**Hand-over note: underwater rescue robot for bathing lakes**

I visited a research institute that works with a lake rescue service. They want a robot without a tether. It swims under a drowning person, takes them up on a stretcher and brings them to shore before a lifeguard could arrive. They will take two a year.

**The rescue**
- The casualty is an adult of 80 kg in air, down to 3 m deep. Under water that is 20 to 60 N, and up to 300 N with the chest held clear.
- 40 m to shore in 150 s, with five minutes at full power per charge. It waits on its charger.
- A shore station sends the call and position by sound.
- If power fails, the casualty must still float with the mouth 80 mm above flat water.

**Safety**
- Whatever closes on the body presses with no more than 75 N while closing.
- One rescuer must free the casualty by hand, without power or tools, with at most 160 N.
- The hold must not give when the casualty leans sideways on it with 150 N.
- Fingers must not reach the propellers (ISO 13857).
- An emergency stop must be in reach at either end.
- The head must be protected when the robot touches a jetty at carrying speed.

**Handling**
- At most 2.0 m long, and 0.8 m wide for the boathouse door.
- At most 60 kg, for the jetty davit. Its slings end in 6 mm shackles.
- It must stand on the slipway with the casualty lying on it.
- Fresh water, 4 to 25 °C, IP68 at 3 m.

**Cost:** aim for €40,000 each in parts and labour, without software.

**Who makes it:** a general prototype workshop with machine tools, printers, welding, sheet work and an electronics bench. Its suppliers cover castings, mouldings, forgings, composites, gears, rubber, technical textiles, extrusions and coatings.

---

**What the rescue asks in newtons**

1. **Three load cases.** Under water the casualty is only 60 N. At the surface, with the chest clear, it is 300 N. On land it is 785 N. The robot therefore needs modest thrust, much extra lift at the end, and a bed that carries a person on the slipway.

2. **Speed.** 40 m in 150 s is 0.27 m/s. With a frontal area of 0.65 x 0.83 m and a drag factor of 1.2, drag is 0.5 x 1000 x 1.2 x 0.54 x 0.27² = 24 N. Two surge thrusters of about 44 N each leave room for currents.

**A short carrier with a long bed on top**

3. **Layout.** A hull under the whole person would be about 1.8 m long, with more weight and drag. I use a carrier 0.9 m long and 524 mm wide, and clamp a cradle on it that overhangs the stern by 590 mm. The overhang carries only the legs. Cradle and carrier can be built and serviced apart.

4. **Carrier frame.** It is 316 tube, 14 x 1.5 mm with two 25 mm top tubes, TIG welded. A 20 mm slotted aluminium profile weighs the same, about 0.47 kg/m, but is thicker in the stream and needs brackets at every node. Every tube floods; the side hoops keep a little water until the frame is tilted.

5. **Cradle frame.** Here slotted profile wins: sensors, drives and pads must be shifted during trials, and bought brackets need no jig. This choice also follows from the cost aim. Two rails 1,580 mm long lie on six cross bars.

**Lift that must not hinder the dive**

6. **Floats.** Two floats of about 11.6 litres give 2 x 11.6 x 9.81 = 228 N. As fixed foam, that lift would have to be held down during the dive, and the three upright thrusters give only 3 x 44 = 132 N. So the floats are filled with carbon dioxide after pick-up. At 3 m each takes about 28 g, and the cartridge holds 60 g. Either float can be fired by a pull cord.

7. **Fixed buoyancy.** A foam body of about 26 litres lifts some 26 x 0.81 x 9.81 = 207 N and offsets the frame and housings. Trim weights set the robot slightly light, so that it rises if power fails with nobody aboard; with a casualty, the floats must fire.

**Keeping the bed level**

8. **Six thrusters.** There are two for surge, two for heave, one for sway and one for pitch. Five would leave pitch free. A 60 N casualty whose weight acts 190 mm astern of the middle tips the bed with 11.4 N m. The robot's own righting moment is about 412 N x 0.055 m = 23 N m per radian, so it would tilt by over 25 degrees. The pitch thruster sits 255 mm astern of the heave pair and gives 44 x 0.255 = 11.2 N m, which leaves about half a degree.

9. **One thruster design, six times.** The motor is a bought flooded outrunner without shaft seal or gearbox. Nozzle, base, nose, propeller and guards are printed in PA12, because a dozen nozzles a year cannot pay for a mould. Guard slots are 7 mm at most, and the blades lie over 22 mm behind the guard's outer face.

**Arms that hold, yet let go**

10. **Two independent arms.** A casualty seldom lies central. With one linked drive, the first arm to touch would stop the other short. Each arm is a gate 860 mm long, hinged lengthwise, with its own sealed actuator beyond the shoulder. It swings from 45 degrees out to 24 degrees in.

11. **The torque ladder.** The top bar lies 0.29 m from the axis.
   - The actuator gives 15 N m, 18 at peak: 52 to 62 N at the top bar.
   - A lean of 150 N at the float's height gives 150 x 0.154 = 23 N m. A full float adds about 3 N m outward when the arm is shut.
   - The friction hub slips at 28 N m.
   - The actuator's brake holds 40 N m without power.

   A ratchet would need a release lever within the casualty's space. The slip hub needs only a pull on the bar.

12. **Stiffness.** The arm is driven at one end only. Its lower beam is a closed 20 x 20 x 3 mm tube. With 23 N m at the far end it twists by 23,000 x 860 / (26,000 x 14,700) = 0.05 rad, or 3 degrees. The foot end turns on an 8 mm stainless pin in plastic bushes.

**Power and dry space**

13. **Battery.** The drives draw 6 x 25.7 + 2 x 2.5 = 159 A at peak. A 21 Ah pack lasts 21/159 x 60 = 7.9 minutes at that. It has a 175 A fuse, a 200 A contactor and 35 mm² leads.

14. **Housings.** Electronics sit in a 150 mm tube, the pack in a 110 mm tube low at the stern. Both are 6061, turned and hard-anodised, with two O-rings per cap. The speed controllers lie on an aluminium block screwed to the wet stern cap.

15. **Stops.** Four magnetic switches, two at the foot end and two at the head end, lie in series with the contactor's coil.

16. **Cables and hoses.** Motor, lamp and valve leads leave the stern cap; sonar, modem and cameras use the bow cap. Leads to the bow run in slots in the housing saddles. The foot-end stops' lead lies in the right rail's lower slot and crosses in the foot bar's, held by cable ties. Inside, each bow lead has a two-turn loop, so the cap can be drawn off and unplugged. The gas hoses cross to the arms near the hinge axis.

**Making**
- Frame: tube bent or sawn and coped; 316 plates laser-cut; all welded and passivated.
- Cradle and arms: profile sawn and drilled; hinge blocks milled; drive plates laser-cut.
- Clamps, saddles and yokes: acetal plate, milled.
- Buoyancy body: foam, routed, then sheathed in glass cloth and epoxy.
- Floats: coated nylon gores, cut flat and welded over a form.
- Bought: motors, actuators, slip hubs, pack, controllers, connectors, sensors, gas valves, corner brackets.

**Assembly and service**
1. Weld the side frames. Thread the lifting lugs on the top tubes before these and the cross tubes join the two frames, then add floor plates, deck and hangers.
2. Build the thrusters and screw them to their plates.
3. Load, close and clamp the housings.
4. Add sensors, gas valves and trim weights, then the buoyancy body.
5. Build the cradle and arms aside. Set the slip hubs there, because the carrier bars the spanner later.
6. Clamp the cradle on with eight through bolts. Connect plugs and hoses, and screw in the cartridges last.
7. For a battery change, the port cap draws the pack out through the right side frame.

**Check against the brief**
- 40 m in 150 s: to be tested.
- Five minutes at full power: 7.9 by nominal capacity, 6.3 until the robot fires its floats at a fifth of the charge; to be tested at this current.
- Waiting on its charger: missed. Someone must pull the charge plug and cap the socket before the robot can leave; it needs a dock whose sealed contacts part by themselves.
- Chest clear at 300 N: 228 + 132 = 360 N while the thrusters run; to be tested. Without power only 228 N remain.
- Mouth 80 mm above water without power: estimated at 100 mm; to be tested.
- Closing force 75 N: met at the top bar in steady contact, with 62 N at peak, while the first touch is to be tested; missed lower down, with 18/0.154 = 117 N at the float's mid-height. The drive's torque limit must come down before trials with people, far enough for the lowest place that can touch the body. At the lower beam, 34 mm from the axis, that allows only 75 x 0.034 = 2.55 N m, a seventh of the peak; a trial must show whether the arm still shuts with so little. The floats then fill against the body. The hub yields at 28/0.154 = 182 N there, also too much: a stiff panel inside each arm must let the float swell outward only, and the float must still hold its 11.6 litres; try this on a dummy first.
- Release 160 N: not yet assured. It takes 86 N from shut, rising to 141 N fully open against a full float, and to (30.8 + 13) / 0.29 = 151 N with the hub set 10% high; to be measured afloat.
- Lean of 150 N: too close to call at the float's mid-height, with 26 against a nominal 28 N m, as a hub set 10% low would slip, so this is to be tested; missed at the top bar, where the hub slips at 86 N. To hold there, hub and brake must exceed 150 x 0.29 + 3 = 46.5 N m, even with the hub set 10% low, and a rigid outboard handle must be long enough to keep the release within 160 N, even with the hub set 10% high, yet pass the boathouse door. Try it afloat, as the pull also rolls the bed.
- Propeller guards: met from age 14, as ISO 13857 asks 20 mm behind 7 mm slots and the blades lie over 22 mm back. For younger children it asks 40 mm, so the slots must narrow to 6 mm, where 20 mm is enough.
- Stops at both ends: met, with a switch on each end of both rails. On the carrier's stern, the foot-end pair would sit 0.6 m in from the foot bar and under the cradle, too far in an emergency.
- Jetty contact: 0.5 x 122 kg x 0.27² = 4.4 J. The head bumper should take about 8 J elastically; to be tested.
- Length and width: met, 1,800 mm of 2,000, and 701 mm of 800 with the arms shut, over the leg support on the left and the stop switch on the right.
- Mass 60 kg: estimated at 42 kg; a tally with cables may come nearer 50. To be weighed with every change in this list. Added foam must carry whatever the extra weighs in water, or the robot sinks without power, and must keep the bed level, as the pitch thruster has nothing to spare: the foot-end stops alone weigh on the foot end with about 0.7 N m.
- 6 mm shackles: met, four welded lugs with 14 mm eyes.
- Casualty on land: met on level ground, where the legs tip the robot with 78 N m and its own weight resists with about 412 x 0.41 = 169 N m; the slipway's slope must be asked for. The legs put 80 N on the foot bar and 170 N on the two leg bars, which gives (80 x 785 + 170 x 337) / (2 x 717) = 84 MPa in the overhanging rails, against a yield strength of 170 MPa. They yield at about 310 N on the foot bar, so nobody may kneel there or lift the loaded robot by it. Someone will, so rails and foot bar must be made strong enough for both, but not grow into the 25 mm finger gap under the open arms, and fixed legs at the foot end must keep the robot from tipping; they cost mass and drag.
- IP68 at 3 m, 4 to 25 °C: to be tested, first under vacuum. The gas valves' reserve battery is weakest in cold water.
- Shore call by sound: modem fitted; range to be tested.
- €40,000: not costed; parts and hours must be priced before release, with all changes. Profile, bought drives, one thruster design and no moulds serve it.

Two more points stay open. The foot hinge can pinch a hand and needs a guard before trials with people; this must follow the arm through 69 degrees without making a new gap that closes. The pitch thruster only nearly balances the worst pick-up, so the robot must line up well until that thruster sits further astern; 11.4 / 44 = 0.26 m would only break even.

**Not yet safe to close on a person**

The model that follows still lacks the float panels, stronger hubs and brakes with their handles, stronger rails and foot bar, fixed legs, the lower torque limit, the hinge guard, the narrower propeller guard slots, the charging dock, the pitch thruster's longer lever and any foam that the weighing calls for. All of these hold up its release.

design.py (build123d, millimetres) builds the pieces and their assembly, and ends with product, the parts list, where each made piece names the folder of its shop programs. Its other words: bodies: what moves as one, the first standing still; joins: how the copies of a body hold; joints: a tree, each at 0 in the pose drawn; flexible: thin and springy; stops: copies that meet at the end of a range; cables: drawn only; order: each copy with the way it comes from, and how far; show: about six seconds of the product at work; carries: the load of its use; yearly: how many are made in a year; spec: the ratings, loads, sizes and flows of such a product; drives: what moves each axis; tools: tool points with their payload; balances: it walks, flies, swims or balances. Part 1 of 4:

FILE: design.py
"""Autonomous underwater rescue robot: a welded open-frame carrier with six thrusters, and a cradle whose two driven arms shut on the casualty and carry inflating floats."""
import functools
import math

from build123d import *

# x runs across, y from the foot end to the bow, z up; the origin lies on the floor under the middle of the carrier.

# ---- Threads and holes
PITCH = {2.5: 0.45, 3: 0.5, 4: 0.7, 5: 0.8, 6: 1, 8: 1.25, 10: 1.5, 12: 1.75, 20: 1.5, 30: 1.5}  # M20 and M30 are fine
CLEAR = {3: 3.4, 4: 4.5, 5: 5.5, 6: 6.6, 10: 10.2, 12: 12.5, 20: 20.5}
LARGE_WASHER = {5: (15, 5.3, 1), 6: (18, 6.4, 1.6)}  # ISO 7093: across, bore, thick
DRILL_POINT = 118
PILOT, PILOT_SMALL = 2.3, 1.8  # for tapping screws 2.9 and 2.2

# ---- Carrier frame
TUBE_D, TUBE_WALL, TOP_TUBE_D = 14, 1.5, 25
SIDE_X, LOW_Z, TOP_Z, HOOP_R = 255, 7, 487, 28
BAY = 177  # from post to post
END_Y = 2.5 * BAY
POST_Y = [k * BAY for k in (-1.5, -0.5, 0.5, 1.5)]
TOP_TUBE_Y, CROSS_Z = 400, 200
COPE_SHORT, TOP_COPE_SHORT = 3.5, 2  # a coped tube ends so far from the axis of the tube that it meets
DRAIN_D, DRAIN_FROM_END, HOOP_DRAIN_X = 3, 25, 330  # every tube floods, the top tubes through the slits at their ends
PLATE_T, MOUNT_PLATE_H = 3, 50
DECK_Z = CROSS_Z + TUBE_D / 2
DECK_HALF, DECK_BOW_HALF, DECK_BOW_Y = 100, 205, 375
DECK_WINDOWS = [(-50, 0, 56, 150), (50, 0, 56, 150), (0, -155, 156, 50), (0, -232, 156, 48), (0, 190, 156, 116), (15, 315, 90, 66), (0, 395, 56, 70)]
FLOOR_Y, FLOOR_T, FLOOR_ARM, FLOOR_HALF, FLOOR_DEEP = 370, 5, 30, 120, 110
FLOOR_Z = LOW_Z + TUBE_D / 2
HANGER_X, HANGER_W, HANGER_T, HANGER_LOW, VALVE_Z = 127, 44, 6, 338, 330
TAB_X, TAB_Y, TAB_W, TAB_T = 195, POST_Y[-1], 30, 4
TAB_HOLE = 9.5  # for an M6 screw on a large washer; it takes up the welded frame's tolerance
LIFT_X, LIFT_T, LIFT_RING, LIFT_REACH, LIFT_EYE, LIFT_PLAY = {-1: 180, 1: 195}, 5, 38, 29, (28, 14), 0.2  # lugs on the stern and bow top tubes, for 6 mm shackles
WEIGHT, WEIGHT_STACK = (130, 50, 3), 1  # trimmed to lie level, and to rise with 5 to 10 N when the floats are empty

# ---- Buoyancy body
FOAM_TOP, FOAM_T, FOAM_HALF_L, FOAM_HALF_W, FOAM_LOBE_X, FOAM_LOBE_Y = 490, 83, 368, 222, 246, 60
FOAM_CORNER, FOAM_EDGE = 50, 10
FOAM_Z = FOAM_TOP - FOAM_T
DUCT_D, DUCT_WALL, GLUE_GAP = 90, 3, 0.2
PLUG_D, PLUG_L, PLUG_TAP = 30, 40, (6, 18, 22)
TRUNK_Y, TRUNK_HOLE = 334, 36  # passes the cradle's two plugs
SEAT_D, SEAT_T, SEAT_DEEP, SEAT_WAY = 50, 6, 40, 30  # the well of the camera that looks up through the back board

# ---- Thruster, along z from the nozzle's inlet
NOZZLE_R, THROAT_R, NOZZLE_L, HUB_R, NOSE_L, TAIL_TIP = 49, 39, 52, 20, 35, 78
PAD_X, PAD_Z, PAD_W, MOUNT = 60, 28, 30, 19  # four M3 inserts on a 19 mm square
SPOKE_Z, SPOKE_END, SPOKE_PAD, SPOKE_SEAT_R = 8, 43.3, 7, 48
SPOKE_ANGLES = (45, 135, 225, 315)
BASE_T, COLLAR_RECESS, BEARING_TUBE_D, BEARING_TUBE_END, SHAFT_BUSH_SEAT = 12, 6, 11.7, 34, (7, 4.5)
STATOR_Z, STATOR_L, STATOR_D, STATOR_BORE, ROTOR_D, ROTOR_END, SHAFT_D = 13.5, 19, 28, 12.1, 36, 39, 4.96
SHAFT_BUSH_BORE = 5.04  # as pressed in; it closes by under 0.01 in water
LEAD_R, LEAD_OUT, NOSE_SCREW_R, NOSE_SEAT = 12.5, 20, 14.5, 5
PROP_D, PROP_PITCH, PROP_WALL, PROP_Z, BLADE_EDGE = 76, 94, 3, 27, 1
BLADE = [(16, 21, 3.2), (24, 31, 2.6), (31, 36, 2.1), (38.5, 29, 1.6)]  # radius, chord, thickness
GUARD_T, GUARD_SCREW_R, GUARD_RIM = 6, 45.5, (42, 45)
VANE_R, VANE_T, GUARD_SPOKE_T = (27, 34.5), 1, 1.4  # slots of 7 at most, with the blades over 22 behind them (ISO 13857)
THRUSTER_X = SIDE_X - PLATE_T / 2 - PAD_X
SURGE_Y, SURGE_Z, HEAVE_Z = -2 * BAY, 285, 352
PITCH_Y, PITCH_Z, PITCH_PLATE = -255, 92, (60, 4)  # low on the centre line, astern of the heave pair: 11 N m about it

# ---- Pressure housings
MAIN_D, MAIN_L, MAIN_Z = 150, 380, 297
POD_D, POD_L, POD_Z = 110, 250, 82
HOUSING_WALL, SEAT_WALL, SEAT_L = 4, 3.5, 30
CAP_T, CAP_OVER, SPIGOT_L, SPIGOT_PLAY, CAP_RIM = 10, 4, 28, 0.1, 13
PRY_W, PRY_DEEP, PRY_R, PRY_IN = 16, 2.5, 3, 2.5  # two notches in each flange, where screwdrivers lever it off the tube's end
CORD, GROOVE_W, GROOVE_DEEP, GROOVE_Z = 3, 4, 2.35, (11, 19)
MOUTH_STEP, MOUTH_L, MOUTH_RAMP = 0.7, 8, 2  # the mouth is wider than the O-rings, so that the lock screws' holes can't cut them
LOCK_Z, LOCK_ANGLES, LOCK_TAP = 5, (30, 150, 270), (3, 6.2, 8)  # a cap's y points down: one screw on top, one low on each side
ROD_IN, ROD_TAP = 9.8, (3, 11, 13)
ROD_ANGLES, HEAT_ANGLES = {MAIN_D: (10, 170, 225, 315), POD_D: (45, 135, 225, 315)}, (45, 135)
PORT_STEM, PLUG_HEAD, POWER_HEAD, PORT_FLATS = 18, 34, 50, {10: 16, 20: 24}  # bulkhead connectors with their plugs
STERN_RING_R, STERN_RING = 48, ("depth", "foot stops", "right lamp", "right valve", "right heave", "right surge", "sway", "pitch", "left surge", "left heave", "left valve", "left lamp", "cradle")
MOTOR_PORTS = STERN_RING[9:3:-1]  # from left to right
STERN_PORTS = {"battery status": (-12, -18), "arms": (12, -18), "plus": (-17, 12), "minus": (17, 12)}  # inside that ring
BOW_RING_R, BOW_RING = 30, ("bed camera", "left camera", "modem", "sonar", "data", "right camera")
POD_PORTS = {"plus": (17, -13), "minus": (-17, -13), "battery status": (0, 28), "switch": (-24, 17), "charge": (24, 17)}
BLIND_PORTS = {"relief": (0, 0), "vent": (0, -28)}
SADDLE_T, SADDLE_EAR, SADDLE_SCREW, SADDLE_FOOT, SADDLE_GAP, YOKE_WALL, YOKE_EAR, YOKE_FILLET = 15, 24, 16, 40, 1, 10, 18, 3.5
SADDLE_TAP, SADDLE_FOOT_TAP = (5, 18, 21), (5, 14.5, 17)
MAIN_SADDLE_Y, POD_SADDLE_X = 115, 45
WAY_X, WAY_Z, WAY_W, WAY_RISE = (54, 63, 72, 81), 221, 7, 40  # the cables are laid into the saddles from the side, down a slot

# ---- Inside the housings, from their centres
MAIN_STANDOFF, POD_STANDOFF = 60, 25
RIM_Y = -MAIN_L / 2 + SPIGOT_L
TRAY_Y = RIM_Y + MAIN_STANDOFF
TRAY_END, TRAY_HALF, TRAY_TOP, TRAY_T, TRAY_RING_T, TRAY_RING_LOW, TRAY_LEG_W, BOSS_H = 114, 70, 4, 4, 3, -18, 40, 6
BOARD, BOARD_Y, BOARD_HOLES, BOARD_HOLE_D = (100, 100, 1.6), -47, (92, 92), 3.2
FIRING_BOARD, FIRING_Y, FIRING_HOLES = (70, 50, 1.6), 74, (62, 42)  # hangs under the tray
RESERVE, RESERVE_AT, PLINTH_H = (18, 87, 35), (42, 59), 3  # the floats' own battery
COMPUTER, COMPUTER_Y, COMPUTER_HOLES, COMPUTER_EDGE = (56, 85, 1.6), 52, (49, 58), 3.5  # Raspberry Pi format; its sockets face the bow
COMPUTER_SOCKETS, HEADER = [(-18, 16, 21, 13.5), (1, 13, 17, 16), (19, 13, 17, 16)], (5, 51, 8.5)  # Ethernet and two pairs of USB: x, wide, long, high
HEAT_BLOCK, HEAT_BEVEL, HEAT_Z = (105, 40, 20), 40, -44  # leads the controllers' and converters' heat into the wet cap
ESC, ESC_X = (17, 32, 8), (-51, -29, -11, 11, 29, 51)
ESC_CLAMP, ESC_CLAMP_SCREWS, ESC_CLAMP_TAP = (122, 24, 3), (-40, 0, 40), (3, 10.5, 13)
BLOCK, BLOCK_Y, CONTACTOR, CONTACTOR_AT = (112, 40, 34), 21, (44, 50, 44), (-17, -60)
TERMINAL_PAD, TERMINAL_OUT, TERMINAL_TAP, BUSBAR, LUG_PALM, LUG_BARREL = (16, 17, 15), 10, 14, (15, 3), (15, 3), (12, 14, 30)  # M6 screw terminals; the lug's barrel: across, from, to
CONVERTER, CONVERTER_X = (40, 20, 14), 22
IMU, IMU_AT, IMU_TONGUE_W = (20, 30, 10), (-46, 160), 22  # the compass lies inside the bow cap, as far from the power wiring as the housing allows
PROBE, PROBE_IN, FUSE_HOLDER = (8, 12, 3), 9, (20, 12, 16)
COIL_WAY, LINK_WAY, RESERVE_WAY, WAY_D = (-60, -76), (-58, 56), (60, 80), 8
LOOP_R, LOOP_PITCH, LOOP_TURNS, LOOP_START = 21, 16, 2, 16  # a service loop in each lead to the bow cap, so that a hand reaches its plugs when it is drawn off
EAR, EAR_T = 10, 3
PACK_D, PACK_L, CUP_D, CUP_T, CUP_SKIRT, CUP_OPENING = 84, 150, 101, 3, 12, 74
POST_D, POST_H, POST_STUD, FUSE_PITCH, FUSE_ANGLE, FUSE_BLADE, FUSE_BODY = 12, 4, 8, 30, 55, 0.8, (14, 12, 7)  # bolt-down fuse of the MIDI form, on M6
CONTACT_D, CONTACT_PIN, SOCKET_D, SOCKET_L, SOCKET_DEEP = 8, 28, 14, 38, 25  # the pack plugs onto the pins of the two connectors as it slides home
SOCKETS = {**{f"controller {k + 1}": (-30 + 12 * k, -43) for k in range(6)},
           "cradle": (-36, -32), "arms": (-20, -32), "depth": (-5, -32), "battery status": (9, -32), "leak": (21, -32), "computer": (40, -32),
           "left lamp": (-40, 14), "cradle stops": (-14, 14), "foot stops": (-3, 14), "coil": (8, 14), "right lamp": (38, 14),
           "supply": (-34, 42), "firing": (-9, 43), "modem supply": (13, 43), "sonar supply": (25, 43)}
FIRING_SOCKETS = {"control": (0, 18), "reserve": (28, -8), "left valve": (-21, 18), "right valve": (21, 18)}

# ---- Sensors
SONAR, SONAR_Y, SONAR_HOLES = (125, 120, 62), 389, (80, 66)
BRACKET_X, BRACKET_Y, BRACKET_W, BRACKET_T, BRACKET_R, BRACKET_FOOT, BRACKET_FACE = 145, 388, 116, 2, 2, 58, 72
BRACKET_EYE, BRACKET_SPAN, BRACKET_SCREWS, BRACKET_CORNERS, UP_TILT = 46, 66, (14, 36), (8, 20), 20  # the upward camera and its lamp look out under the cradle's head end
STEM_L, CAMERA, LAMP = 14, (45, 58), (36, 54)
MODEM, MODEM_AT = (56, 74), (-65, 308)

# ---- Cradle
PROFILE, PROFILE_CORNER, CORE_D = 20, 1.5, 5
SLOT = [(3.1, 0), (3.1, 1.6), (5.5, 1.6), (5.5, 3.3), (2.7, 6.1)]  # half of a slot 6 for M5 hammer nuts: across, deep
LIP = SLOT[1][1]
CRADLE_W, FOOT_Y, HEAD_Y, RAIL_END, RAIL_Z = 650, -1040, 480, 540, 527
RAIL_X, BAR_Z = (CRADLE_W - PROFILE) / 2, RAIL_Z - PROFILE
DECK_BARS = (-245, 250, HEAD_Y - PROFILE / 2)
LEG_BARS = (-635, -528)
HINGE_RAIL_X, HINGE_RAIL_Y = 210, (-440, -210)
HEAD_RAIL_X, HEAD_RAIL_Y = 165, (240, 500)  # no rail crosses the heave ducts
BUMPER_D, BUMPER_WALL, BUMPER_R, BUMPER_X, BUMPER_Y, BUMPER_H = 20, 2, 60, 135, (235, 750), 270  # a hoop 60 ahead of the casualty's crown, from the bed to above the water
PLUG_TIGHT = 0.08  # the core of the bumper's end plugs over the tube's bore; their soft ribs take up the tube's scatter
GUSSET, GUSSET_W, GUSSET_T, GUSSET_HOLE = 20, 18, 3, 13
MESH_T, MESH_OVER, MESH_FLAP, MESH_R, MESH_SLOT, MESH_GRID = 2, 38, 16, 3, (36, 3), (42, 11, 12, 7)
MESH_END_SLOT = (28, 3)
TONGUE_X, TONGUE_ANGLE, TONGUE_R, TONGUE_SLIT = 256, 30, 10, 3
CLAMP_L, CLAMP_SCREW, CLAMP_GAP, CLAMP_LOW = 56, 18, 1, 22
BACK_W, BACK_T, BACK_R, BACK_SCREW_X, BACK_SEAT, BACK_SEAT_D, CUSHION_T = 220, 10, 25, 96, 5, 11, 10
BACK_Y, CUSHION_END = (DECK_BARS[0] - 20, 665), HEAD_Y + 10
HEAD_REST, HEAD_REST_LOW = (200, 150, 135), 105  # a trough that keeps the head from rolling, and the mouth about 100 above the water
WEDGE_W, WEDGE_L, WEDGE_H = 176, 225, (2, 40)  # lifts the shoulders with the head, so that the neck isn't bent
BACK_DRAINS, BACK_DRAIN = [(x, y) for x in (-45, 45) for y in (-120, 110, 350)], (130, 24)
JUNCTION, JUNCTION_PLUG_X, JUNCTION_PLUG_L = (70, 30, 18), 12, 26
JUNCTION_Y = DECK_BARS[1] + PROFILE / 2
SWITCH_PLATE, SWITCH_Y, FOOT_SWITCH_Y, SWITCH_H, SWITCH_SCREW_X = (40, 80, 3), 518, FOOT_Y + 42, 53, 12  # a kill switch on each end of both rails
STOP_TIE_Y, STOP_TIE_X = (-900, -720), 150  # ties that keep the foot end's stop lead in the slots of rail and foot bar
TIE_W, TIE_T, TIE_HEAD, TIE_TAIL, RAIL_TIE_Y, ARM_TIE_Y = 3.6, 1.2, (6.4, 6.2, 4.6), 22, (-512, -275), (-385, -320)

# ---- Arms, from the hinge axis: u outboard, h along the posts
AXIS_OFF = 21
AXIS_X = HINGE_RAIL_X + PROFILE / 2 + AXIS_OFF
LEAN = {-1: 18, 1: 6}  # how far each arm leans in
OPEN, SHUT = -45, 24  # open, the arm leaves fingers 25 between itself and the rail
ARM_Y, ARM_LOW, ARM_TOP = (-414, 446), 34, 300  # it ends at the casualty's neck, so that its drive lies beyond the shoulder
ARM_MID, ARM_L = sum(ARM_Y) / 2, ARM_Y[1] - ARM_Y[0]
POST_TAP = (6, 18, 21)
BEAM_WALL, CLIP_Y, CLIP_REACH, CLIP_T = 3, (-170, 60, 290), 10, 2  # clips for the gas hose
HINGE_Y, HINGE_FOOT, LUG_T, LUG_ROUND, CHEEK_T, HINGE_PLAY = -365, 5, 12, 8, 6, 0.2
KNUCKLE_L, KNUCKLE_SCREW, CLEVIS_L, CLEVIS_SCREW = 48, 16, 60, 22
CLEVIS_GAP = LUG_T + 2 + 2 * HINGE_PLAY
PIN_D, PIN_PLAY, PIN_L, PIN_GROOVE, BUSH_SEAT = 8, 0.04, 32, (7.6, 0.9), 10  # grooves for DIN 471 8 x 0.8
FLOAT_H, FLOAT_W, FLOAT_FAR_W, FLOAT_SEAM, FLOAT_END, FLOAT_BLEND, SKIN = 154, 188, 100, 9, 22, 2.5, 0.8
FLOAT_DROP = (FLOAT_W - FLOAT_FAR_W) / 2  # it narrows toward the head along its upper edge only, so that its gas stays under water
OUTER_PILLOW, PILLOW_ANGLES = (100, 10, 125, 200), (8, 22, 36, 50, 64, 78)  # depth, half width of the crown, run of each end
INNER_PILLOW = (44, 24, 90, 100)
INLET_FLAT, RELIEF_FLAT, FLOAT_PORT_D = (367, 28, 21), (380, 35, 43), 16  # along, deep, tilt: on the head end's slopes, the dump valve on the outer one, clear of the body
GORE_LEVELS, GORE_LAP = (0, 2, 5), 6  # the sections between which the cloth's gores lie, and their welded lap
BATTEN_T, BATTEN_L, BATTEN_SCREWS = 3, 168, (-72, 0, 72)

# ---- Drive and slip hub at the head end of each arm; directions count from h toward the middle of the cradle
CHEEK_PLATE_T, QUADRANT_Y, DRIVE_Y = 6, HEAD_Y - PROFILE, HEAD_Y
PLATE_LOW, QUADRANT_R, QUADRANT_SCREW, DRIVE_BOSS_R, DRIVE_SCREW = -29, 54, 44, 34, 48
ACTUATOR, SPIGOT, ACTUATOR_PCD, GLAND = (64, 110), (30, 3), 50, (10, 44, 24)  # across and long; its gland: across, out to, behind the face
ACTUATOR_ANGLES, GLAND_DOWN, SINK_D = (0, 120, 240), 30, 11.6
OUTPUT_D, OUTPUT_END_D, OUTPUT_IN, OUTPUT_PLAY, KEY = 18, 14, 20, 0.03, (5, 20, 2)  # key DIN 6885 5 x 5 x 20: wide, long, proud
HUB_D, HUB_L, HUB_FLANGE, HUB_BARREL, HUB_THREAD, HUB_PLAY = 50, 31, 7, 32, 30, 0.3
HUB_Y = ARM_Y[1] + CHEEK_PLATE_T + HUB_FLANGE
CHEEK_R, CHEEK_SCREWS, STOP_D, STOP_H, STOP_PLAY = 36, (75, 135, 195), 8, 30, 0.4  # the cheek's disc covers the stop pin's notch at every angle
STOP_SEAT = STOP_D - 0.02  # reamed under size, so that an ISO 2338 m6 pin is tight at both limits
MAGNET_H, MAGNET_HOLE, MAGNET_T, END_SWITCH_L = 44, 6.1, 4, 16
HOOD_L, HOOD_WALL, HOOD_PLAY, HOOD_ROUND, HOOD_LOW, HOOD_SCREW, HOOD_TAB, HOOD_ACCESS = 48, 2.5, 0.4, 8, 10, (44, 15), (10, 4.5), 9

X, Y, Z = Vector(1, 0, 0), Vector(0, 1, 0), Vector(0, 0, 1)
UP, DOWN = (Align.CENTER, Align.CENTER, Align.MIN), (Align.CENTER, Align.CENTER, Align.MAX)


def at(origin, z=Z, x=None):
    """A place with its z and x axes."""
    return Plane(origin=Vector(origin), x_dir=x, z_dir=z).location


def polar(r, angle):
    return r * math.cos(math.radians(angle)), r * math.sin(math.radians(angle))


def swung(r, angle):
    """The point (u, h) at r from an arm's axis, so many degrees inboard of h."""
    return polar(r, 90 + angle)


def leaned(point, angle):
    """Where the point (u, h) of an arm lies when the arm leans in by that angle."""
    v = Vector(*point).rotate(Axis.Z, angle)
    return v.X, v.Y


def corners(w, d):
    return [(a * w / 2, b * d / 2) for a in (-1, 1) for b in (-1, 1)]


def drill(places, d, depth, point=False):
    """Holes down the -z of each place, flat or with the drill's point."""
    with Locations(*places):
        Cylinder(d / 2, depth, align=DOWN, mode=Mode.SUBTRACT)
        if point:
            with Locations((0, 0, -depth)):
                Cone(0, d / 2, d / 2 / math.tan(math.radians(DRILL_POINT / 2)), align=DOWN, mode=Mode.SUBTRACT)


def tap(places, d, depth, drilled):
    """Blind threads, drawn at the major diameter, and the tap drill's hole beyond."""
    drill(places, d, depth)
    drill(places, d - PITCH[d], drilled, point=True)


def half_section(points):
    """A closed outline (r, z) to revolve about z."""
    with BuildSketch(Plane.XZ) as section:
        Polygon(*points, align=None)
    return section.sketch


# ======== Carrier frame: stainless tube and plate, TIG welded

def make_side_hoop():
    leg = (TOP_Z - LOW_Z) / 2
    with BuildPart() as hoop:
        with BuildLine() as path:
            FilletPolyline((-END_Y, leg), (-END_Y, 0), (END_Y, 0), (END_Y, leg), radius=HOOP_R)
        with BuildSketch(Plane((-END_Y, leg, 0), z_dir=-Y)):
            Circle(TUBE_D / 2)
            Circle(TUBE_D / 2 - TUBE_WALL, mode=Mode.SUBTRACT)
        sweep(path=path.wire())
        drill([(s * HOOP_DRAIN_X, 0, TUBE_D) for s in (-1, 1)], DRAIN_D, 2 * TUBE_D)
    return hoop.part


def coped_tube(d, span, short):
    """A tube along x, notched along z for two frame tubes that stand span apart."""
    with BuildPart() as tube:
        with BuildSketch(Plane.YZ):
            Circle(d / 2)
            Circle(d / 2 - TUBE_WALL, mode=Mode.SUBTRACT)
        extrude(amount=span / 2 - short, both=True)
        drill([(s * span / 2, 0, d) for s in (-1, 1)], TUBE_D, 2 * d)
        if d == TUBE_D:
            drill([(s * (span / 2 - DRAIN_FROM_END), 0, d) for s in (-1, 1)], DRAIN_D, 2 * d)
    return tube.part


def make_post():
    return coped_tube(TUBE_D, TOP_Z - LOW_Z, COPE_SHORT)


def make_cross_tube():
    return coped_tube(TUBE_D, 2 * SIDE_X, COPE_SHORT)


def make_top_tube():
    return coped_tube(TOP_TUBE_D, 2 * SIDE_X, TOP_COPE_SHORT)


def make_thruster_plate():
    with BuildPart() as plate:
        with BuildSketch():
            RectangleRounded(BAY - TUBE_D, MOUNT_PLATE_H, 2)
            with GridLocations(MOUNT, MOUNT, 2, 2):
                Circle(CLEAR[3] / 2, mode=Mode.SUBTRACT)
            with GridLocations(96, 0, 2, 1):
                SlotOverall(44, 24, mode=Mode.SUBTRACT)
        extrude(amount=PLATE_T)
    return plate.part


DECK_BOLTS = [(s * BRACKET_X, BRACKET_Y + y) for s in (-1, 1) for y in BRACKET_SCREWS]


def make_deck():
    stern, bow = POST_Y[0] - TUBE_D / 2, END_Y + TUBE_D / 2
    with BuildPart() as deck:
        with BuildSketch() as plan:
            Polygon((-DECK_HALF, stern), (DECK_HALF, stern), (DECK_HALF, DECK_BOW_Y), (DECK_BOW_HALF, DECK_BOW_Y), (DECK_BOW_HALF, bow), (-DECK_BOW_HALF, bow), (-DECK_BOW_HALF, DECK_BOW_Y), (-DECK_HALF, DECK_BOW_Y), align=None)
            fillet(plan.vertices(), 10)
            for x, y, w, d in DECK_WINDOWS:
                with Locations((x, y)):
                    RectangleRounded(w, d, 10, mode=Mode.SUBTRACT)
            with GridLocations(MOUNT, MOUNT, 2, 2):
                Circle(CLEAR[3] / 2, mode=Mode.SUBTRACT)
            with GridLocations(2 * SADDLE_FOOT, 2 * MAIN_SADDLE_Y, 2, 2):
                Circle(CLEAR[5] / 2, mode=Mode.SUBTRACT)
            with Locations((0, SONAR_Y)), GridLocations(*SONAR_HOLES, 2, 2):
                Circle(CLEAR[4] / 2, mode=Mode.SUBTRACT)
            with Locations(*DECK_BOLTS):
                Circle(CLEAR[4] / 2, mode=Mode.SUBTRACT)
            with Locations(MODEM_AT):
                Circle(CLEAR[12] / 2, mode=Mode.SUBTRACT)
        extrude(amount=PLATE_T)
    return deck.part


def make_floor_plate():
    flare = (FLOOR_DEEP - FLOOR_ARM) / 2
    quarter = [(SIDE_X + 3, FLOOR_ARM / 2), (FLOOR_HALF + flare, FLOOR_ARM / 2), (FLOOR_HALF, FLOOR_DEEP / 2)]
    half = quarter + [(-x, y) for x, y in quarter[::-1]]
    with BuildPart() as plate:
        with BuildSketch() as plan:
            Polygon(*half, *[(-x, -y) for x, y in half], align=None)
            fillet(plan.vertices(), 5)
            with GridLocations(2 * POD_SADDLE_X, 2 * SADDLE_FOOT, 2, 2):
                Circle(CLEAR[5] / 2, mode=Mode.SUBTRACT)
            with GridLocations(2 * POD_SADDLE_X, 0, 3, 1):
                RectangleRounded(60, 76, 12, mode=Mode.SUBTRACT)
        extrude(amount=FLOOR_T)
    return plate.part


VALVE_SCREW_X, VALVE_SCREW_Z, VALVE_BODY = 12, 22, (36, 36, 34)
HANGER_HOLES = [(s * VALVE_SCREW_X, VALVE_Z + VALVE_SCREW_Z) for s in (-1, 1)]


def make_hanger():
    top = TOP_Z - TOP_TUBE_D / 2
    with BuildPart() as hanger:
        with BuildSketch():
            with Locations((0, (top + HANGER_LOW) / 2)):
                RectangleRounded(HANGER_W, top - HANGER_LOW, 3)
            with Locations(*HANGER_HOLES):
                Circle(CLEAR[4] / 2, mode=Mode.SUBTRACT)
        extrude(amount=HANGER_T)
    return hanger.part


def make_tab():
    reach = SIDE_X - TAB_X
    with BuildPart() as tab:
        with BuildSketch():
            Circle(TAB_W / 2)
            Rectangle(reach - COPE_SHORT, TAB_W, align=(Align.MIN, Align.CENTER))
            Circle(TAB_HOLE / 2, mode=Mode.SUBTRACT)
            with Locations((reach, 0)):
                Circle(TUBE_D / 2, mode=Mode.SUBTRACT)
        extrude(amount=TAB_T)
    return tab.part


def make_pitch_plate():
    """It hangs under the deck; its origin lies in the middle of the thruster's pad."""
    width, thick = PITCH_PLATE
    with BuildPart() as plate:
        with BuildSketch() as plan:
            with Locations((0, DECK_Z - PITCH_Z)):
                Rectangle(width, DECK_Z - PITCH_Z + PAD_W * 2 / 3, align=(Align.CENTER, Align.MAX))
            fillet(plan.vertices().group_by(Axis.Y)[0], 12)
            with GridLocations(MOUNT, MOUNT, 2, 2):
                Circle(CLEAR[3] / 2, mode=Mode.SUBTRACT)
        extrude(amount=thick)
    return plate.part


def make_lifting_lug():
    """Threaded on a top tube and welded all round; the sling pulls in its plane."""
    with BuildPart() as lug:
        with BuildSketch() as plan:
            Circle(LIFT_RING / 2)
            SlotCenterPoint((0, LIFT_REACH / 2), (0, LIFT_REACH), LIFT_EYE[0])
            fillet([v for v in plan.vertices() if 0 < v.Y < LIFT_RING / 2], 10)
            Circle((TOP_TUBE_D + LIFT_PLAY) / 2, mode=Mode.SUBTRACT)
            with Locations((0, LIFT_REACH)):
                Circle(LIFT_EYE[1] / 2, mode=Mode.SUBTRACT)
        extrude(amount=LIFT_T)
    return lug.part


def make_trim_weight():
    with BuildPart() as weight:
        with BuildSketch():
            RectangleRounded(*WEIGHT[:2], 8)
            with GridLocations(2 * POD_SADDLE_X, 0, 2, 1):
                Circle(6 / 2, mode=Mode.SUBTRACT)
        extrude(amount=WEIGHT[2])
    return weight.part


# ======== Buoyancy body

def foam_plan():
    step = 2 * (FOAM_LOBE_X - FOAM_HALF_W)
    quarter = [(FOAM_LOBE_X, FOAM_LOBE_Y), (FOAM_HALF_W, FOAM_LOBE_Y + step), (FOAM_HALF_W, FOAM_HALF_L)]
    half = quarter + [(-x, y) for x, y in quarter[::-1]]
    with BuildSketch() as plan:
        Polygon(*half, *[(-x, -y) for x, y in half], align=None)
        fillet(plan.vertices(), FOAM_CORNER)
    return plan.sketch


def make_buoyancy_body():
    with BuildPart() as body:
        extrude(foam_plan(), amount=FOAM_T)
        fillet(body.edges().group_by(Axis.Z)[-1], FOAM_EDGE)
        drill([(s * THRUSTER_X, 0, FOAM_T) for s in (-1, 1)], DUCT_D + GLUE_GAP, FOAM_T)
        drill([(0, TRUNK_Y, FOAM_T)], TRUNK_HOLE, FOAM_T)
        drill([(0, 0, FOAM_T)], SEAT_D + GLUE_GAP, SEAT_DEEP)
        drill([(0, 0, FOAM_T)], SEAT_WAY, FOAM_T)
        drill([at((x, y, 0), -Z) for x, y in corners(2 * TAB_X, 2 * TAB_Y)], PLUG_D + GLUE_GAP, PLUG_L)
    return body.part


def plain_tube(d, bore, length):
    with BuildPart() as tube:
        with BuildSketch():
            Circle(d / 2)
            Circle(bore / 2, mode=Mode.SUBTRACT)
        extrude(amount=length)
    return tube.part


def make_duct():
    return plain_tube(DUCT_D, DUCT_D - 2 * DUCT_WALL, FOAM_T)


def make_camera_seat():
    return plain_tube(SEAT_D, CLEAR[12], SEAT_T)


def make_foam_plug():
    with BuildPart() as plug:
        Cylinder(PLUG_D / 2, PLUG_L, align=DOWN)
        chamfer(plug.edges().filter_by(GeomType.CIRCLE).sort_by(Axis.Z)[-1], 1)
        tap([(0, 0, 0)], *PLUG_TAP)
    return plug.part


# ======== Thruster

def radial(r, angle, z):
    """A place at r from the z axis that looks outward."""
    return at((*polar(r, angle), z), Vector(*polar(1, angle)), Z)


INSERTS = [at((PAD_X, y, PAD_Z + z), X) for y, z in corners(MOUNT, MOUNT)]


def make_nozzle():
    tail_z = ROTOR_END + 6
    with BuildPart() as nozzle:
        with BuildSketch(Plane.XZ):
            with BuildLine():
                Spline((42, 0), (THROAT_R, 9), tangents=[(-1, 1), (0, 1)])
                Polyline((THROAT_R, 9), (THROAT_R, 40), (41, NOZZLE_L), (44, NOZZLE_L))
                Spline((44, NOZZLE_L), (NOZZLE_R, 12), tangents=[(0.22, -1), (0, -1)])
                Polyline((NOZZLE_R, 12), (NOZZLE_R, 2))
                RadiusArc((NOZZLE_R, 2), (NOZZLE_R - 2, 0), 2)
                Line((NOZZLE_R - 2, 0), (42, 0))
            make_face()
            with BuildLine():  # the hollow tail cone
                Polyline((HUB_R - 2.5, 55), (HUB_R - 2.5, tail_z), (HUB_R, tail_z), (HUB_R, 55))
                Spline((HUB_R, 55), (0, TAIL_TIP), tangents=[(0, 1), (-1, 0.5)])
                Line((0, TAIL_TIP), (0, TAIL_TIP - 3))
                Spline((0, TAIL_TIP - 3), (HUB_R - 2.5, 55), tangents=[(1, -0.5), (0, -1)])
            make_face()
        revolve(axis=Axis.Z)
        with Locations((0, 0, NOZZLE_L)), PolarLocations(30.5, 4, start_angle=SPOKE_ANGLES[0]):
            Box(23, 3, NOZZLE_L - tail_z, align=DOWN)  # struts of the tail cone
        with GridLocations(0, 2 * GUARD_SCREW_R, 1, 2):
            Cylinder(3.8, NOZZLE_L, align=UP)
        with BuildSketch(Plane.YZ.offset(PAD_X)):
            with Locations((0, PAD_Z)):
                RectangleRounded(PAD_W, PAD_W, 5.5)
        extrude(amount=THROAT_R + 2 - PAD_X)
        with PolarLocations(SPOKE_END + 0.2 - 4, 4, start_angle=SPOKE_ANGLES[0]):
            Box(8, SPOKE_PAD + 0.4, SPOKE_Z + 6, align=UP, mode=Mode.SUBTRACT)  # recesses for the base's arms
        drill([radial(NOZZLE_R + 1, a, SPOKE_Z) for a in SPOKE_ANGLES], 6.4, NOZZLE_R + 1 - SPOKE_SEAT_R)
        drill([radial(NOZZLE_R, a, SPOKE_Z) for a in SPOKE_ANGLES], 3.2, 7)
        drill(INSERTS, 4, 7)
        drill([at((0, s * GUARD_SCREW_R, z), way) for s in (-1, 1) for z, way in ((0, -Z), (NOZZLE_L, Z))], PILOT, 9)
    return nozzle.part


BUSH_MOUTHS = [at((0, 0, COLLAR_RECESS), -Z), at((0, 0, BEARING_TUBE_END))]


def make_thruster_base():
    with BuildPart() as arm:
        for r, z, chord in ((HUB_R - 3, BASE_T / 2, BASE_T - 0.6), (THROAT_R + 1, SPOKE_Z, BASE_T - 2)):
            with BuildSketch(Plane.YZ.offset(r)):
                with Locations((0, z)):
                    Ellipse(3.2, chord / 2)
        loft()
        with Locations((SPOKE_END - 2, 0, SPOKE_Z)):
            Box(4, SPOKE_PAD, 12)
        drill([radial(SPOKE_END, 0, SPOKE_Z)], PILOT, 10)
    with BuildPart() as base:
        Cylinder(HUB_R, BASE_T, align=UP)
        Cylinder(BEARING_TUBE_D / 2 + 1.5, STATOR_Z, align=UP)
        Cylinder(BEARING_TUBE_D / 2, BEARING_TUBE_END, align=UP)
        chamfer(base.edges().filter_by(GeomType.CIRCLE).sort_by(Axis.Z)[-1], 0.4)
        with PolarLocations(0, 4, start_angle=SPOKE_ANGLES[0]):
            add(arm.part)
        front = [at((0, 0, 0), -Z)]
        drill(front, 14, COLLAR_RECESS)
        drill(front, 6, BEARING_TUBE_END)
        drill(BUSH_MOUTHS, *SHAFT_BUSH_SEAT)
        drill([(-LEAD_R, 0, BASE_T)], 7, BASE_T)
        drill([(0, s * NOSE_SCREW_R, BASE_T) for s in (-1, 1)], PILOT, BASE_T)
        Box(HUB_R + 1, 4, 4, align=(Align.MIN, Align.CENTER, Align.MIN), mode=Mode.SUBTRACT)  # way for the collar's key
    return base.part


def make_nose_cone():
    straight, wall = 8, 2.5
    with BuildPart() as nose:
        with BuildSketch(Plane.XZ):
            with BuildLine():
                Polyline((HUB_R - wall, -straight), (HUB_R - wall, 0), (HUB_R, 0), (HUB_R, -straight))
                Spline((HUB_R, -straight), (0, -NOSE_L), tangents=[(0, -1), (-1, 0)])
                Line((0, -NOSE_L), (0, wall - NOSE_L))
                Spline((0, wall - NOSE_L), (HUB_R - wall, -straight), tangents=[(1, 0), (0, 1)])
            make_face()
        revolve(axis=Axis.Z)
        with GridLocations(0, 2 * NOSE_SCREW_R, 1, 2):
            Cylinder(4.5, straight + 2, align=DOWN)
        drill([(0, s * NOSE_SCREW_R, 0) for s in (-1, 1)], 3.2, NOSE_L)
        drill([(0, s * NOSE_SCREW_R, -NOSE_SEAT) for s in (-1, 1)], 6.2, NOSE_L)
        with BuildSketch(Plane.YZ.offset(-LEAD_R + 4)):
            SlotOverall(2 * (LEAD_OUT + 3), 8, rotation=90)
        extrude(amount=-HUB_R, mode=Mode.SUBTRACT)  # the motor's lead leaves here
    return nose.part


def blade_section(chord, thick):
    """Two arcs with rounded edges: it pushes as well astern as ahead."""
    half, edge = (chord - BLADE_EDGE) / 2, BLADE_EDGE / 2
    with BuildSketch() as section:
        with BuildLine():
            for s in (-1, 1):
                ThreePointArc((-half, s * edge), (0, s * thick / 2), (half, s * edge))
                ThreePointArc((s * half, edge), (s * chord / 2, 0), (s * half, -edge))
        make_face()
    return section.sketch


def propeller(hand):
    with BuildPart() as blade:
        for r, chord, thick in BLADE:
            with BuildSketch(Plane.YZ.offset(r)):
                with Locations((0, PROP_Z)):
                    add(blade_section(chord, thick), rotation=math.degrees(math.atan(PROP_PITCH / (2 * math.pi * r))))
        loft()
        add(plain_tube(2 * PROP_D, PROP_D, NOZZLE_L), mode=Mode.SUBTRACT)
    with BuildPart() as prop:
        with Locations((0, 0, STATOR_Z)):
            Cylinder(HUB_R, ROTOR_END + PROP_WALL - STATOR_Z, align=UP, rotation=(0, 0, 60))
        with PolarLocations(0, 3):
            add(blade.part)
        drill([(0, 0, ROTOR_END)], ROTOR_D + 0.5, ROTOR_END)
        drill([(s * MOUNT / 2, 0, ROTOR_END + PROP_WALL) for s in (-1, 1)], CLEAR[3], PROP_WALL)
        if hand < 0:
            mirror(about=Plane.XZ, mode=Mode.REPLACE)
    return prop.part


def make_right_propeller():
    return propeller(1)


def make_left_propeller():
    return propeller(-1)


def make_guard():
    """Thin vanes with rounded edges stand edgewise in the stream and take up an eighth of it."""
    with BuildPart() as spoke:
        with BuildSketch(Plane.YZ.offset(VANE_R[0] - VANE_T)):
            with Locations((0, GUARD_T / 2)):
                SlotOverall(GUARD_T - 1, GUARD_SPOKE_T, rotation=90)
        extrude(amount=GUARD_RIM[0] - VANE_R[0] + 2 * VANE_T)
    with BuildPart() as guard:
        with BuildSketch():
            Circle(GUARD_RIM[1])
            with GridLocations(0, 2 * GUARD_SCREW_R, 1, 2):
                Circle(3.4)
                Circle(3.2 / 2, mode=Mode.SUBTRACT)
            Circle(GUARD_RIM[0], mode=Mode.SUBTRACT)
        extrude(amount=GUARD_T)
        with BuildSketch(Plane.XZ):
            with Locations(*[(r, GUARD_T / 2) for r in VANE_R]):
                SlotOverall(GUARD_T, VANE_T, rotation=90)
        revolve(axis=Axis.Z)
        with PolarLocations(0, 8, start_angle=22.5):
            add(spoke.part)
    return guard.part


def make_stator():
    with BuildPart() as stator:
        with Locations((0, 0, STATOR_Z)):
            Cylinder(8, STATOR_L, align=UP)
            with PolarLocations(10.2, 9, start_angle=180):
                Box(5.6, 5, STATOR_L, align=UP)  # nine potted coils
        with Locations((0, 0, STATOR_Z + 1.5)), PolarLocations(STATOR_D / 2 - 0.9, 9, start_angle=180):
            Box(1, 6.6, STATOR_L - 3, align=UP)
        drill([(0, 0, NOZZLE_L)], STATOR_BORE, NOZZLE_L)
    return stator.part


ROTOR_PLATE = BEARING_TUBE_END + 1.2


def make_rotor():
    with BuildPart() as rotor:
        revolve(half_section([(0, -3), (SHAFT_D / 2 - 0.4, -3), (SHAFT_D / 2, -2.6), (SHAFT_D / 2, ROTOR_PLATE), (16, ROTOR_PLATE), (16, STATOR_Z), (ROTOR_D / 2, STATOR_Z), (ROTOR_D / 2, ROTOR_END), (0, ROTOR_END)]), axis=Axis.Z)
        with Locations((0, 0, STATOR_Z + 1.5)), PolarLocations(15.4, 12, start_angle=15):
            Box(1.8, 6, STATOR_L - 3, align=UP)  # twelve magnets
        drill([(s * MOUNT / 2, 0, ROTOR_END) for s in (-1, 1)], 3, ROTOR_END - ROTOR_PLATE)
    return rotor.part


def make_collar():  # DIN 705 A5
    with BuildPart() as collar:
        Cylinder(5, 6)
        Hole(5 / 2)
        drill([at((5, 0, 0), X)], 3, 5)
    return collar.part


# ======== Pressure housings

def housing_tube(d, length):
    bore, seat = d / 2 - HOUSING_WALL, d / 2 - SEAT_WALL
    end = [(bore, length / 2 - SEAT_L), (seat, length / 2 - SEAT_L), (seat, length / 2 - MOUTH_L - MOUTH_RAMP), (seat + MOUTH_STEP, length / 2 - MOUTH_L), (seat + MOUTH_STEP, length / 2), (d / 2, length / 2)]
    with BuildPart() as tube:
        revolve(half_section(end + [(r, -z) for r, z in end[::-1]]), axis=Axis.Z)
        drill([radial(d / 2, a, s * (length / 2 - LOCK_Z)) for a in LOCK_ANGLES for s in (-1, 1)], CLEAR[3], HOUSING_WALL + 1)
    return tube.part


def make_main_tube():
    return housing_tube(MAIN_D, MAIN_L)


def make_battery_tube():
    return housing_tube(POD_D, POD_L)


def spigot_r(d):
    return d / 2 - SEAT_WALL - SPIGOT_PLAY / 2


def rod_places(d, angles=None):
    return [polar(d / 2 - ROD_IN, a) for a in angles or ROD_ANGLES[d]]


def port_ring(r, names):
    """Evenly spaced ports, the first on top."""
    return {name: polar(r, 360 * k / len(names) - 90) for k, name in enumerate(names)}


MAIN_PORTS = {**port_ring(STERN_RING_R, STERN_RING), **STERN_PORTS}
BOW_PORTS = {**port_ring(BOW_RING_R, BOW_RING), "vent": (0, 0)}
MAIN_TAPS = rod_places(MAIN_D) + rod_places(MAIN_D, HEAT_ANGLES)


def port_thread(name):
    return 20 if name in ("plus", "minus", "relief") else 10


def end_cap(d, ports, taps=()):
    """The flange seats on the tube at z = 0; the spigot, with two O-ring grooves, points to +z."""
    flange, spigot, root, room = d / 2 + CAP_OVER, spigot_r(d), d / 2 - SEAT_WALL - GROOVE_DEEP, d / 2 - CAP_RIM
    grooves = [p for z in GROOVE_Z for p in ((spigot, z), (root, z), (root, z + GROOVE_W), (spigot, z + GROOVE_W))]
    pilot = [(spigot + MOUTH_STEP, 0), (spigot + MOUTH_STEP, MOUTH_L - 1), (spigot, MOUTH_L)]
    with BuildPart() as cap:
        revolve(half_section([(0, -CAP_T), (flange - 1, -CAP_T), (flange, 1 - CAP_T), (flange, 0), *pilot, *grooves, (spigot, SPIGOT_L - 2), (spigot - 1, SPIGOT_L), (room, SPIGOT_L), (room, 0), (0, 0)]), axis=Axis.Z)
        with BuildSketch():
            with PolarLocations(d / 2 - PRY_IN + PRY_W / 2, 2):
                RectangleRounded(PRY_W, PRY_W, PRY_R)
        extrude(amount=-PRY_DEEP, mode=Mode.SUBTRACT)
        tap([radial(spigot + MOUTH_STEP, a, LOCK_Z) for a in LOCK_ANGLES], *LOCK_TAP)
        for name, place in ports.items():
            drill([place], CLEAR[port_thread(name)], CAP_T)
        if taps:
            tap([(x, y, SPIGOT_L) for x, y in taps], *ROD_TAP)
    return cap.part


def make_main_port_cap():
    return end_cap(MAIN_D, MAIN_PORTS, MAIN_TAPS)


def make_main_vent_cap():
    return end_cap(MAIN_D, BOW_PORTS)


def make_battery_port_cap():
    return end_cap(POD_D, POD_PORTS, rod_places(POD_D))


def make_battery_blind_cap():
    return end_cap(POD_D, BLIND_PORTS)


MAIN_DROP, POD_DROP = MAIN_Z - DECK_Z - PLATE_T, POD_Z - FLOOR_Z - FLOOR_T


def saddle_plan(d, drop, ways=False):
    with BuildSketch() as plan:
        with Locations((0, -SADDLE_GAP / 2)):
            Rectangle(d + 2 * SADDLE_EAR, drop - SADDLE_GAP / 2, align=(Align.CENTER, Align.MAX))
        fillet(plan.vertices(), 4)
        Circle(d / 2, mode=Mode.SUBTRACT)
        for s in (-1, 1) if ways else ():
            inner, knee = (Vector(s * x, WAY_Z - MAIN_Z) for x in (WAY_X[0], WAY_X[-1]))
            SlotCenterPoint((inner + knee) / 2, knee, WAY_W, mode=Mode.SUBTRACT)
            SlotCenterPoint(knee + Vector(*polar(SADDLE_EAR, 90 - s * (90 - WAY_RISE))), knee, WAY_W, mode=Mode.SUBTRACT)
    return plan.sketch


def saddle_taps(d, drop):
    """Threads for the yoke's screws and for the screws from below."""
    return [at((s * (d / 2 + SADDLE_SCREW), -SADDLE_GAP / 2, SADDLE_T / 2), Y) for s in (-1, 1)], [at((s * SADDLE_FOOT, -drop, SADDLE_T / 2), -Y) for s in (-1, 1)]


def saddle(d, drop, ways):
    top, foot = saddle_taps(d, drop)
    with BuildPart() as block:
        extrude(saddle_plan(d, drop, ways), amount=SADDLE_T)
        tap(top, *SADDLE_TAP)
        tap(foot, *SADDLE_FOOT_TAP)
    return block.part


def make_main_saddle():
    return saddle(MAIN_D, MAIN_DROP, ways=True)


def make_battery_saddle():
    return saddle(POD_D, POD_DROP, ways=False)


def yoke_plan(d):
    low, ear = SADDLE_GAP / 2, SADDLE_GAP / 2 + YOKE_EAR
    with BuildSketch() as plan:
        Circle(d / 2 + YOKE_WALL)
        Rectangle(d + 2 * SADDLE_EAR, 2 * ear)
        fillet([v for v in plan.vertices() if abs(v.Y - ear) < 0.01], YOKE_FILLET)
        Circle(d / 2, mode=Mode.SUBTRACT)
        with Locations((0, low)):
            Rectangle(2 * d, d, align=(Align.CENTER, Align.MAX), mode=Mode.SUBTRACT)
    return plan.sketch


def yoke_holes(d):
    return [at((s * (d / 2 + SADDLE_SCREW), SADDLE_GAP / 2 + YOKE_EAR, SADDLE_T / 2), Y) for s in (-1, 1)]


def yoke(d):
    with BuildPart() as arch:
        extrude(yoke_plan(d), amount=SADDLE_T)
        drill(yoke_holes(d), CLEAR[5], YOKE_EAR)
    return arch.part


def make_main_yoke():
    return yoke(MAIN_D)


def make_battery_yoke():
    return yoke(POD_D)


TRAY_LOW = TRAY_TOP - TRAY_T
COMPUTER_HOLES_Y = COMPUTER_EDGE + (COMPUTER_HOLES[1] - COMPUTER[1]) / 2
BOARD_POSTS = [(x, BOARD_Y + y) for x, y in corners(*BOARD_HOLES)]
COMPUTER_POSTS = [(x, COMPUTER_Y + COMPUTER_HOLES_Y + y) for x, y in corners(*COMPUTER_HOLES)]
BLOCK_SCREWS = [(s * (BLOCK[0] + EAR) / 2, BLOCK_Y) for s in (-1, 1)]
CONTACTOR_SCREWS = [(CONTACTOR_AT[0] + s * (CONTACTOR[0] + EAR) / 2, CONTACTOR_AT[1]) for s in (-1, 1)]

RESERVE_SCREWS = [(RESERVE_AT[0], RESERVE_AT[1] + s * (RESERVE[1] + EAR) / 2) for s in (-1, 1)]
FIRING_POSTS = [(x, FIRING_Y + y) for x, y in corners(*FIRING_HOLES)]
CONTACTOR_TERMINALS = [(CONTACTOR_AT[0], CONTACTOR_AT[1] + s * (CONTACTOR[1] / 2 + TERMINAL_OUT)) for s in (-1, 1)]
BLOCK_TERMINALS = [(STERN_PORTS[name][0], BLOCK_Y - BLOCK[1] / 2 - TERMINAL_OUT) for name in ("plus", "minus")]
BUSBAR_SPAN = BLOCK_TERMINALS[0][1] - CONTACTOR_TERMINALS[1][1]
TRAY_SCREWS = [(x, -y) for x, y in rod_places(MAIN_D)]
HEAT_SCREWS = [(x, -y - HEAT_Z) for x, y in rod_places(MAIN_D, HEAT_ANGLES)]


def make_tray():
    with BuildPart() as tray:
        with Locations((0, (TRAY_Y + TRAY_END) / 2, TRAY_TOP)):
            Box(2 * TRAY_HALF, TRAY_END - TRAY_Y, TRAY_T, align=DOWN)
        with BuildSketch(Plane.XZ.offset(-TRAY_Y)):  # the arch that is screwed to the standoffs
            Circle(TRAY_HALF + 0.4)
            Circle(TRAY_HALF - 11, mode=Mode.SUBTRACT)
            with Locations((0, TRAY_RING_LOW)):
                Rectangle(MAIN_D, MAIN_D, align=(Align.CENTER, Align.MAX), mode=Mode.SUBTRACT)
            with Locations(*TRAY_SCREWS):
                Circle(CLEAR[3] / 2, mode=Mode.SUBTRACT)
        extrude(amount=-TRAY_RING_T)
        with BuildSketch(Plane.XZ.offset(-TRAY_END)):  # the leg that stands in the tube
            with Locations((0, TRAY_TOP)):
                Rectangle(TRAY_LEG_W, MAIN_D, align=(Align.CENTER, Align.MAX))
            Circle(TRAY_HALF + 0.4, mode=Mode.INTERSECT)
        extrude(amount=TRAY_RING_T)
        with Locations(*[(s * (TRAY_HALF - 3), TRAY_Y, TRAY_TOP) for s in (-1, 1)]):
            Box(3, TRAY_END - TRAY_Y, 10, align=(Align.CENTER, Align.MIN, Align.MIN))  # edge ribs
        with Locations(*[(x, y, TRAY_TOP) for x, y in BOARD_POSTS + COMPUTER_POSTS]):
            Cylinder(3.5, BOSS_H, align=UP)
        with Locations(*[(x, y, TRAY_TOP) for x, y in BLOCK_SCREWS + CONTACTOR_SCREWS]):
            Cylinder(3.5, PLINTH_H, align=UP)
        with BuildSketch(Plane.XY.offset(TRAY_TOP)):  # the reserve battery's plinth
            with Locations(RESERVE_AT):
                SlotCenterToCenter(RESERVE[1] + EAR, EAR, rotation=90)
        extrude(amount=PLINTH_H)
        with Locations(*[(x, y, TRAY_LOW) for x, y in FIRING_POSTS]):
            Cylinder(3.5, BOSS_H, align=DOWN)
        with Locations((IMU_AT[0], IMU_AT[1] + IMU[1] / 2, TRAY_TOP)):  # the compass's tongue, and its rib
            Box(IMU_TONGUE_W, IMU_AT[1] + IMU[1] / 2 - TRAY_END, TRAY_T, align=(Align.CENTER, Align.MAX, Align.MAX))
            Box(3, IMU_AT[1] + IMU[1] / 2 - FIRING_Y, 3 * TRAY_T, align=(Align.CENTER, Align.MAX, Align.MAX))
        drill([(x, y, TRAY_TOP + BOSS_H) for x, y in BOARD_POSTS + BLOCK_SCREWS + CONTACTOR_SCREWS + RESERVE_SCREWS], PILOT, BOSS_H + TRAY_T)
        drill([at((x, y, TRAY_LOW - BOSS_H), -Z) for x, y in FIRING_POSTS], PILOT, BOSS_H + TRAY_T)
        drill([(x, y, TRAY_TOP + BOSS_H) for x, y in COMPUTER_POSTS], PILOT_SMALL, BOSS_H)
        drill([(*p, TRAY_TOP) for p in (COIL_WAY, LINK_WAY, RESERVE_WAY)], WAY_D, TRAY_T)
    return tray.part


def make_heat_block():
    length, width, high = HEAT_BLOCK
    with BuildPart() as block:
        with BuildSketch(Plane.XZ):
            Trapezoid(length + high * math.tan(math.radians(HEAT_BEVEL)), high, 90 - HEAT_BEVEL, rotation=180)
            with Locations(*HEAT_SCREWS):
                Circle(CLEAR[3] / 2, mode=Mode.SUBTRACT)
        extrude(amount=width / 2, both=True)
        tap([(x, 0, high / 2) for x in ESC_CLAMP_SCREWS], *ESC_CLAMP_TAP)
    return block.part


def make_controller_clamp():
    with BuildPart() as clamp:
        with BuildSketch():
            RectangleRounded(*ESC_CLAMP[:2], 3)
            with Locations(*[(x, 0) for x in ESC_CLAMP_SCREWS]):
                Circle(CLEAR[3] / 2, mode=Mode.SUBTRACT)
        extrude(amount=ESC_CLAMP[2])
    return clamp.part


def make_battery_cup():
    with BuildPart() as cup:
        seat = PACK_D / 2 + 0.2
        revolve(half_section([(CUP_OPENING / 2, 0), (CUP_D / 2 - 1, 0), (CUP_D / 2, 1), (CUP_D / 2, CUP_T + CUP_SKIRT), (seat + 0.5, CUP_T + CUP_SKIRT), (seat, CUP_T + CUP_SKIRT - 1), (seat, CUP_T), (CUP_OPENING / 2, CUP_T)]), axis=Axis.Z)
        drill([(x, y, CUP_T + CUP_SKIRT) for x, y in rod_places(POD_D)], CLEAR[3], CUP_T + CUP_SKIRT)
    return cup.part


def bare_board(size, holes):
    with BuildPart() as board:
        with BuildSketch():
            RectangleRounded(*size[:2], 3)
            with GridLocations(*holes, 2, 2):
                Circle(BOARD_HOLE_D / 2, mode=Mode.SUBTRACT)
        extrude(amount=size[2])
    return board.part


def make_control_board():
    return bare_board(BOARD, BOARD_HOLES)


def make_firing_board():
    return bare_board(FIRING_BOARD, FIRING_HOLES)


def make_busbar():
    with BuildPart() as bar:
        with BuildSketch():
            SlotCenterToCenter(BUSBAR_SPAN, BUSBAR[0])
            with GridLocations(BUSBAR_SPAN, 0, 2, 1):
                Circle(CLEAR[6] / 2, mode=Mode.SUBTRACT)
        extrude(amount=BUSBAR[1])
    return bar.part


# ======== Sensor brackets

def bracket_face(tilt):
    """The front of a bracket's face where it leaves the bend: x across, y up the face, z the way that its camera looks."""
    look = Vector(0, *polar(1, tilt))
    return Plane(Vector(0, 0, BRACKET_T + BRACKET_R) - look * BRACKET_R, x_dir=-X, z_dir=look)


def sensor_bracket(tilt):
    face = bracket_face(tilt)
    with BuildPart() as bracket:
        with BuildSketch() as foot:
            Rectangle(BRACKET_W, BRACKET_FOOT, align=(Align.CENTER, Align.MIN))
            fillet(foot.vertices().group_by(Axis.Y)[-1], BRACKET_CORNERS[0])
            with Locations(*[(0, y) for y in BRACKET_SCREWS]):
                Circle(CLEAR[4] / 2, mode=Mode.SUBTRACT)
        extrude(amount=BRACKET_T)
        revolve(bracket.faces().sort_by(Axis.Y)[0], axis=Axis((0, 0, BRACKET_T + BRACKET_R), -X), revolution_arc=90 - tilt)
        with BuildSketch(face) as plate:
            Rectangle(BRACKET_W, BRACKET_FACE, align=(Align.CENTER, Align.MIN))
            fillet(plate.vertices().group_by(Axis.Y)[-1], BRACKET_CORNERS[1])
            with Locations((0, BRACKET_EYE)), GridLocations(BRACKET_SPAN, 0, 2, 1):
                Circle(CLEAR[12] / 2, mode=Mode.SUBTRACT)
        extrude(amount=-BRACKET_T)
    return bracket.part


def make_ahead_bracket():
    return sensor_bracket(0)


def make_upward_bracket():
    return sensor_bracket(UP_TILT)


# ======== Cradle

def profile_section():
    half = PROFILE / 2
    with BuildSketch() as section:
        RectangleRounded(PROFILE, PROFILE, PROFILE_CORNER)
        with PolarLocations(0, 4):
            Polygon(*[(half - deep, across) for across, deep in SLOT], *[(half - deep, -across) for across, deep in SLOT[::-1]], align=None, mode=Mode.SUBTRACT)
        Circle(CORE_D / 2, mode=Mode.SUBTRACT)
    return section.sketch


def profile_bar(length, cross_holes=(), tapped=()):
    """Slotted profile from z = 0 to its length; cross holes (z, diameter) run along x, and the core is tapped at the places given."""
    with BuildPart() as bar:
        extrude(profile_section(), amount=length)
        for z, d in cross_holes:
            drill([at((PROFILE / 2, 0, z), X)], d, PROFILE)
        if tapped:
            drill(tapped, *POST_TAP[:2])
    return bar.part


def carrier_rail(span, tube_y):
    """A short rail that is bolted to its cross bars and through a clamp, with an eye bolt in its outer end: length, cross holes, tapped end."""
    start, end = span
    holes = [(y - start, CLEAR[5]) for y in DECK_BARS if start < y < end] + [(tube_y + s * CLAMP_SCREW - start, CLEAR[6]) for s in (-1, 1)]
    return end - start, holes, [at((0, 0, end - start)) if tube_y > 0 else at((0, 0, 0), -Z)]


RAIL_L, ARM_POST_L = RAIL_END - FOOT_Y, ARM_TOP - ARM_LOW - 2 * PROFILE
HINGE_RAIL, HEAD_RAIL = carrier_rail(HINGE_RAIL_Y, -TOP_TUBE_Y), carrier_rail(HEAD_RAIL_Y, TOP_TUBE_Y)
ARM_BAR_HOLES = [(z, CLEAR[6]) for z in (PROFILE / 2, ARM_L - PROFILE / 2)]
ARM_POST_ENDS = [at((0, 0, 0), -Z), at((0, 0, ARM_POST_L))]


def make_rail():
    return profile_bar(RAIL_L)


def make_cross_bar():
    return profile_bar(CRADLE_W)


def make_hinge_rail():
    return profile_bar(*HINGE_RAIL)


def make_head_rail():
    return profile_bar(*HEAD_RAIL)


def make_arm_bar():
    return profile_bar(ARM_L, ARM_BAR_HOLES)


BEAM_HOLES = ARM_BAR_HOLES + [(HINGE_Y + s * KNUCKLE_SCREW - ARM_Y[0], CLEAR[5]) for s in (-1, 1)]
BEAM_TAPS = [at((-PROFILE / 2, 0, y - ARM_Y[0]), -X) for y in CLIP_Y]


def make_arm_beam():  # a closed section, so that the whole gate turns with its driven end
    with BuildPart() as beam:
        with BuildSketch():
            RectangleRounded(PROFILE, PROFILE, PROFILE_CORNER)
            Rectangle(PROFILE - 2 * BEAM_WALL, PROFILE - 2 * BEAM_WALL, mode=Mode.SUBTRACT)
        extrude(amount=ARM_L)
        for z, d in BEAM_HOLES:
            drill([at((PROFILE / 2, 0, z), X)], d, PROFILE)
        drill(BEAM_TAPS, 5, BEAM_WALL)
    return beam.part


def make_arm_post():
    return profile_bar(ARM_POST_L, tapped=ARM_POST_ENDS)


CLAMP_HIGH = RAIL_Z - PROFILE / 2 - TOP_Z
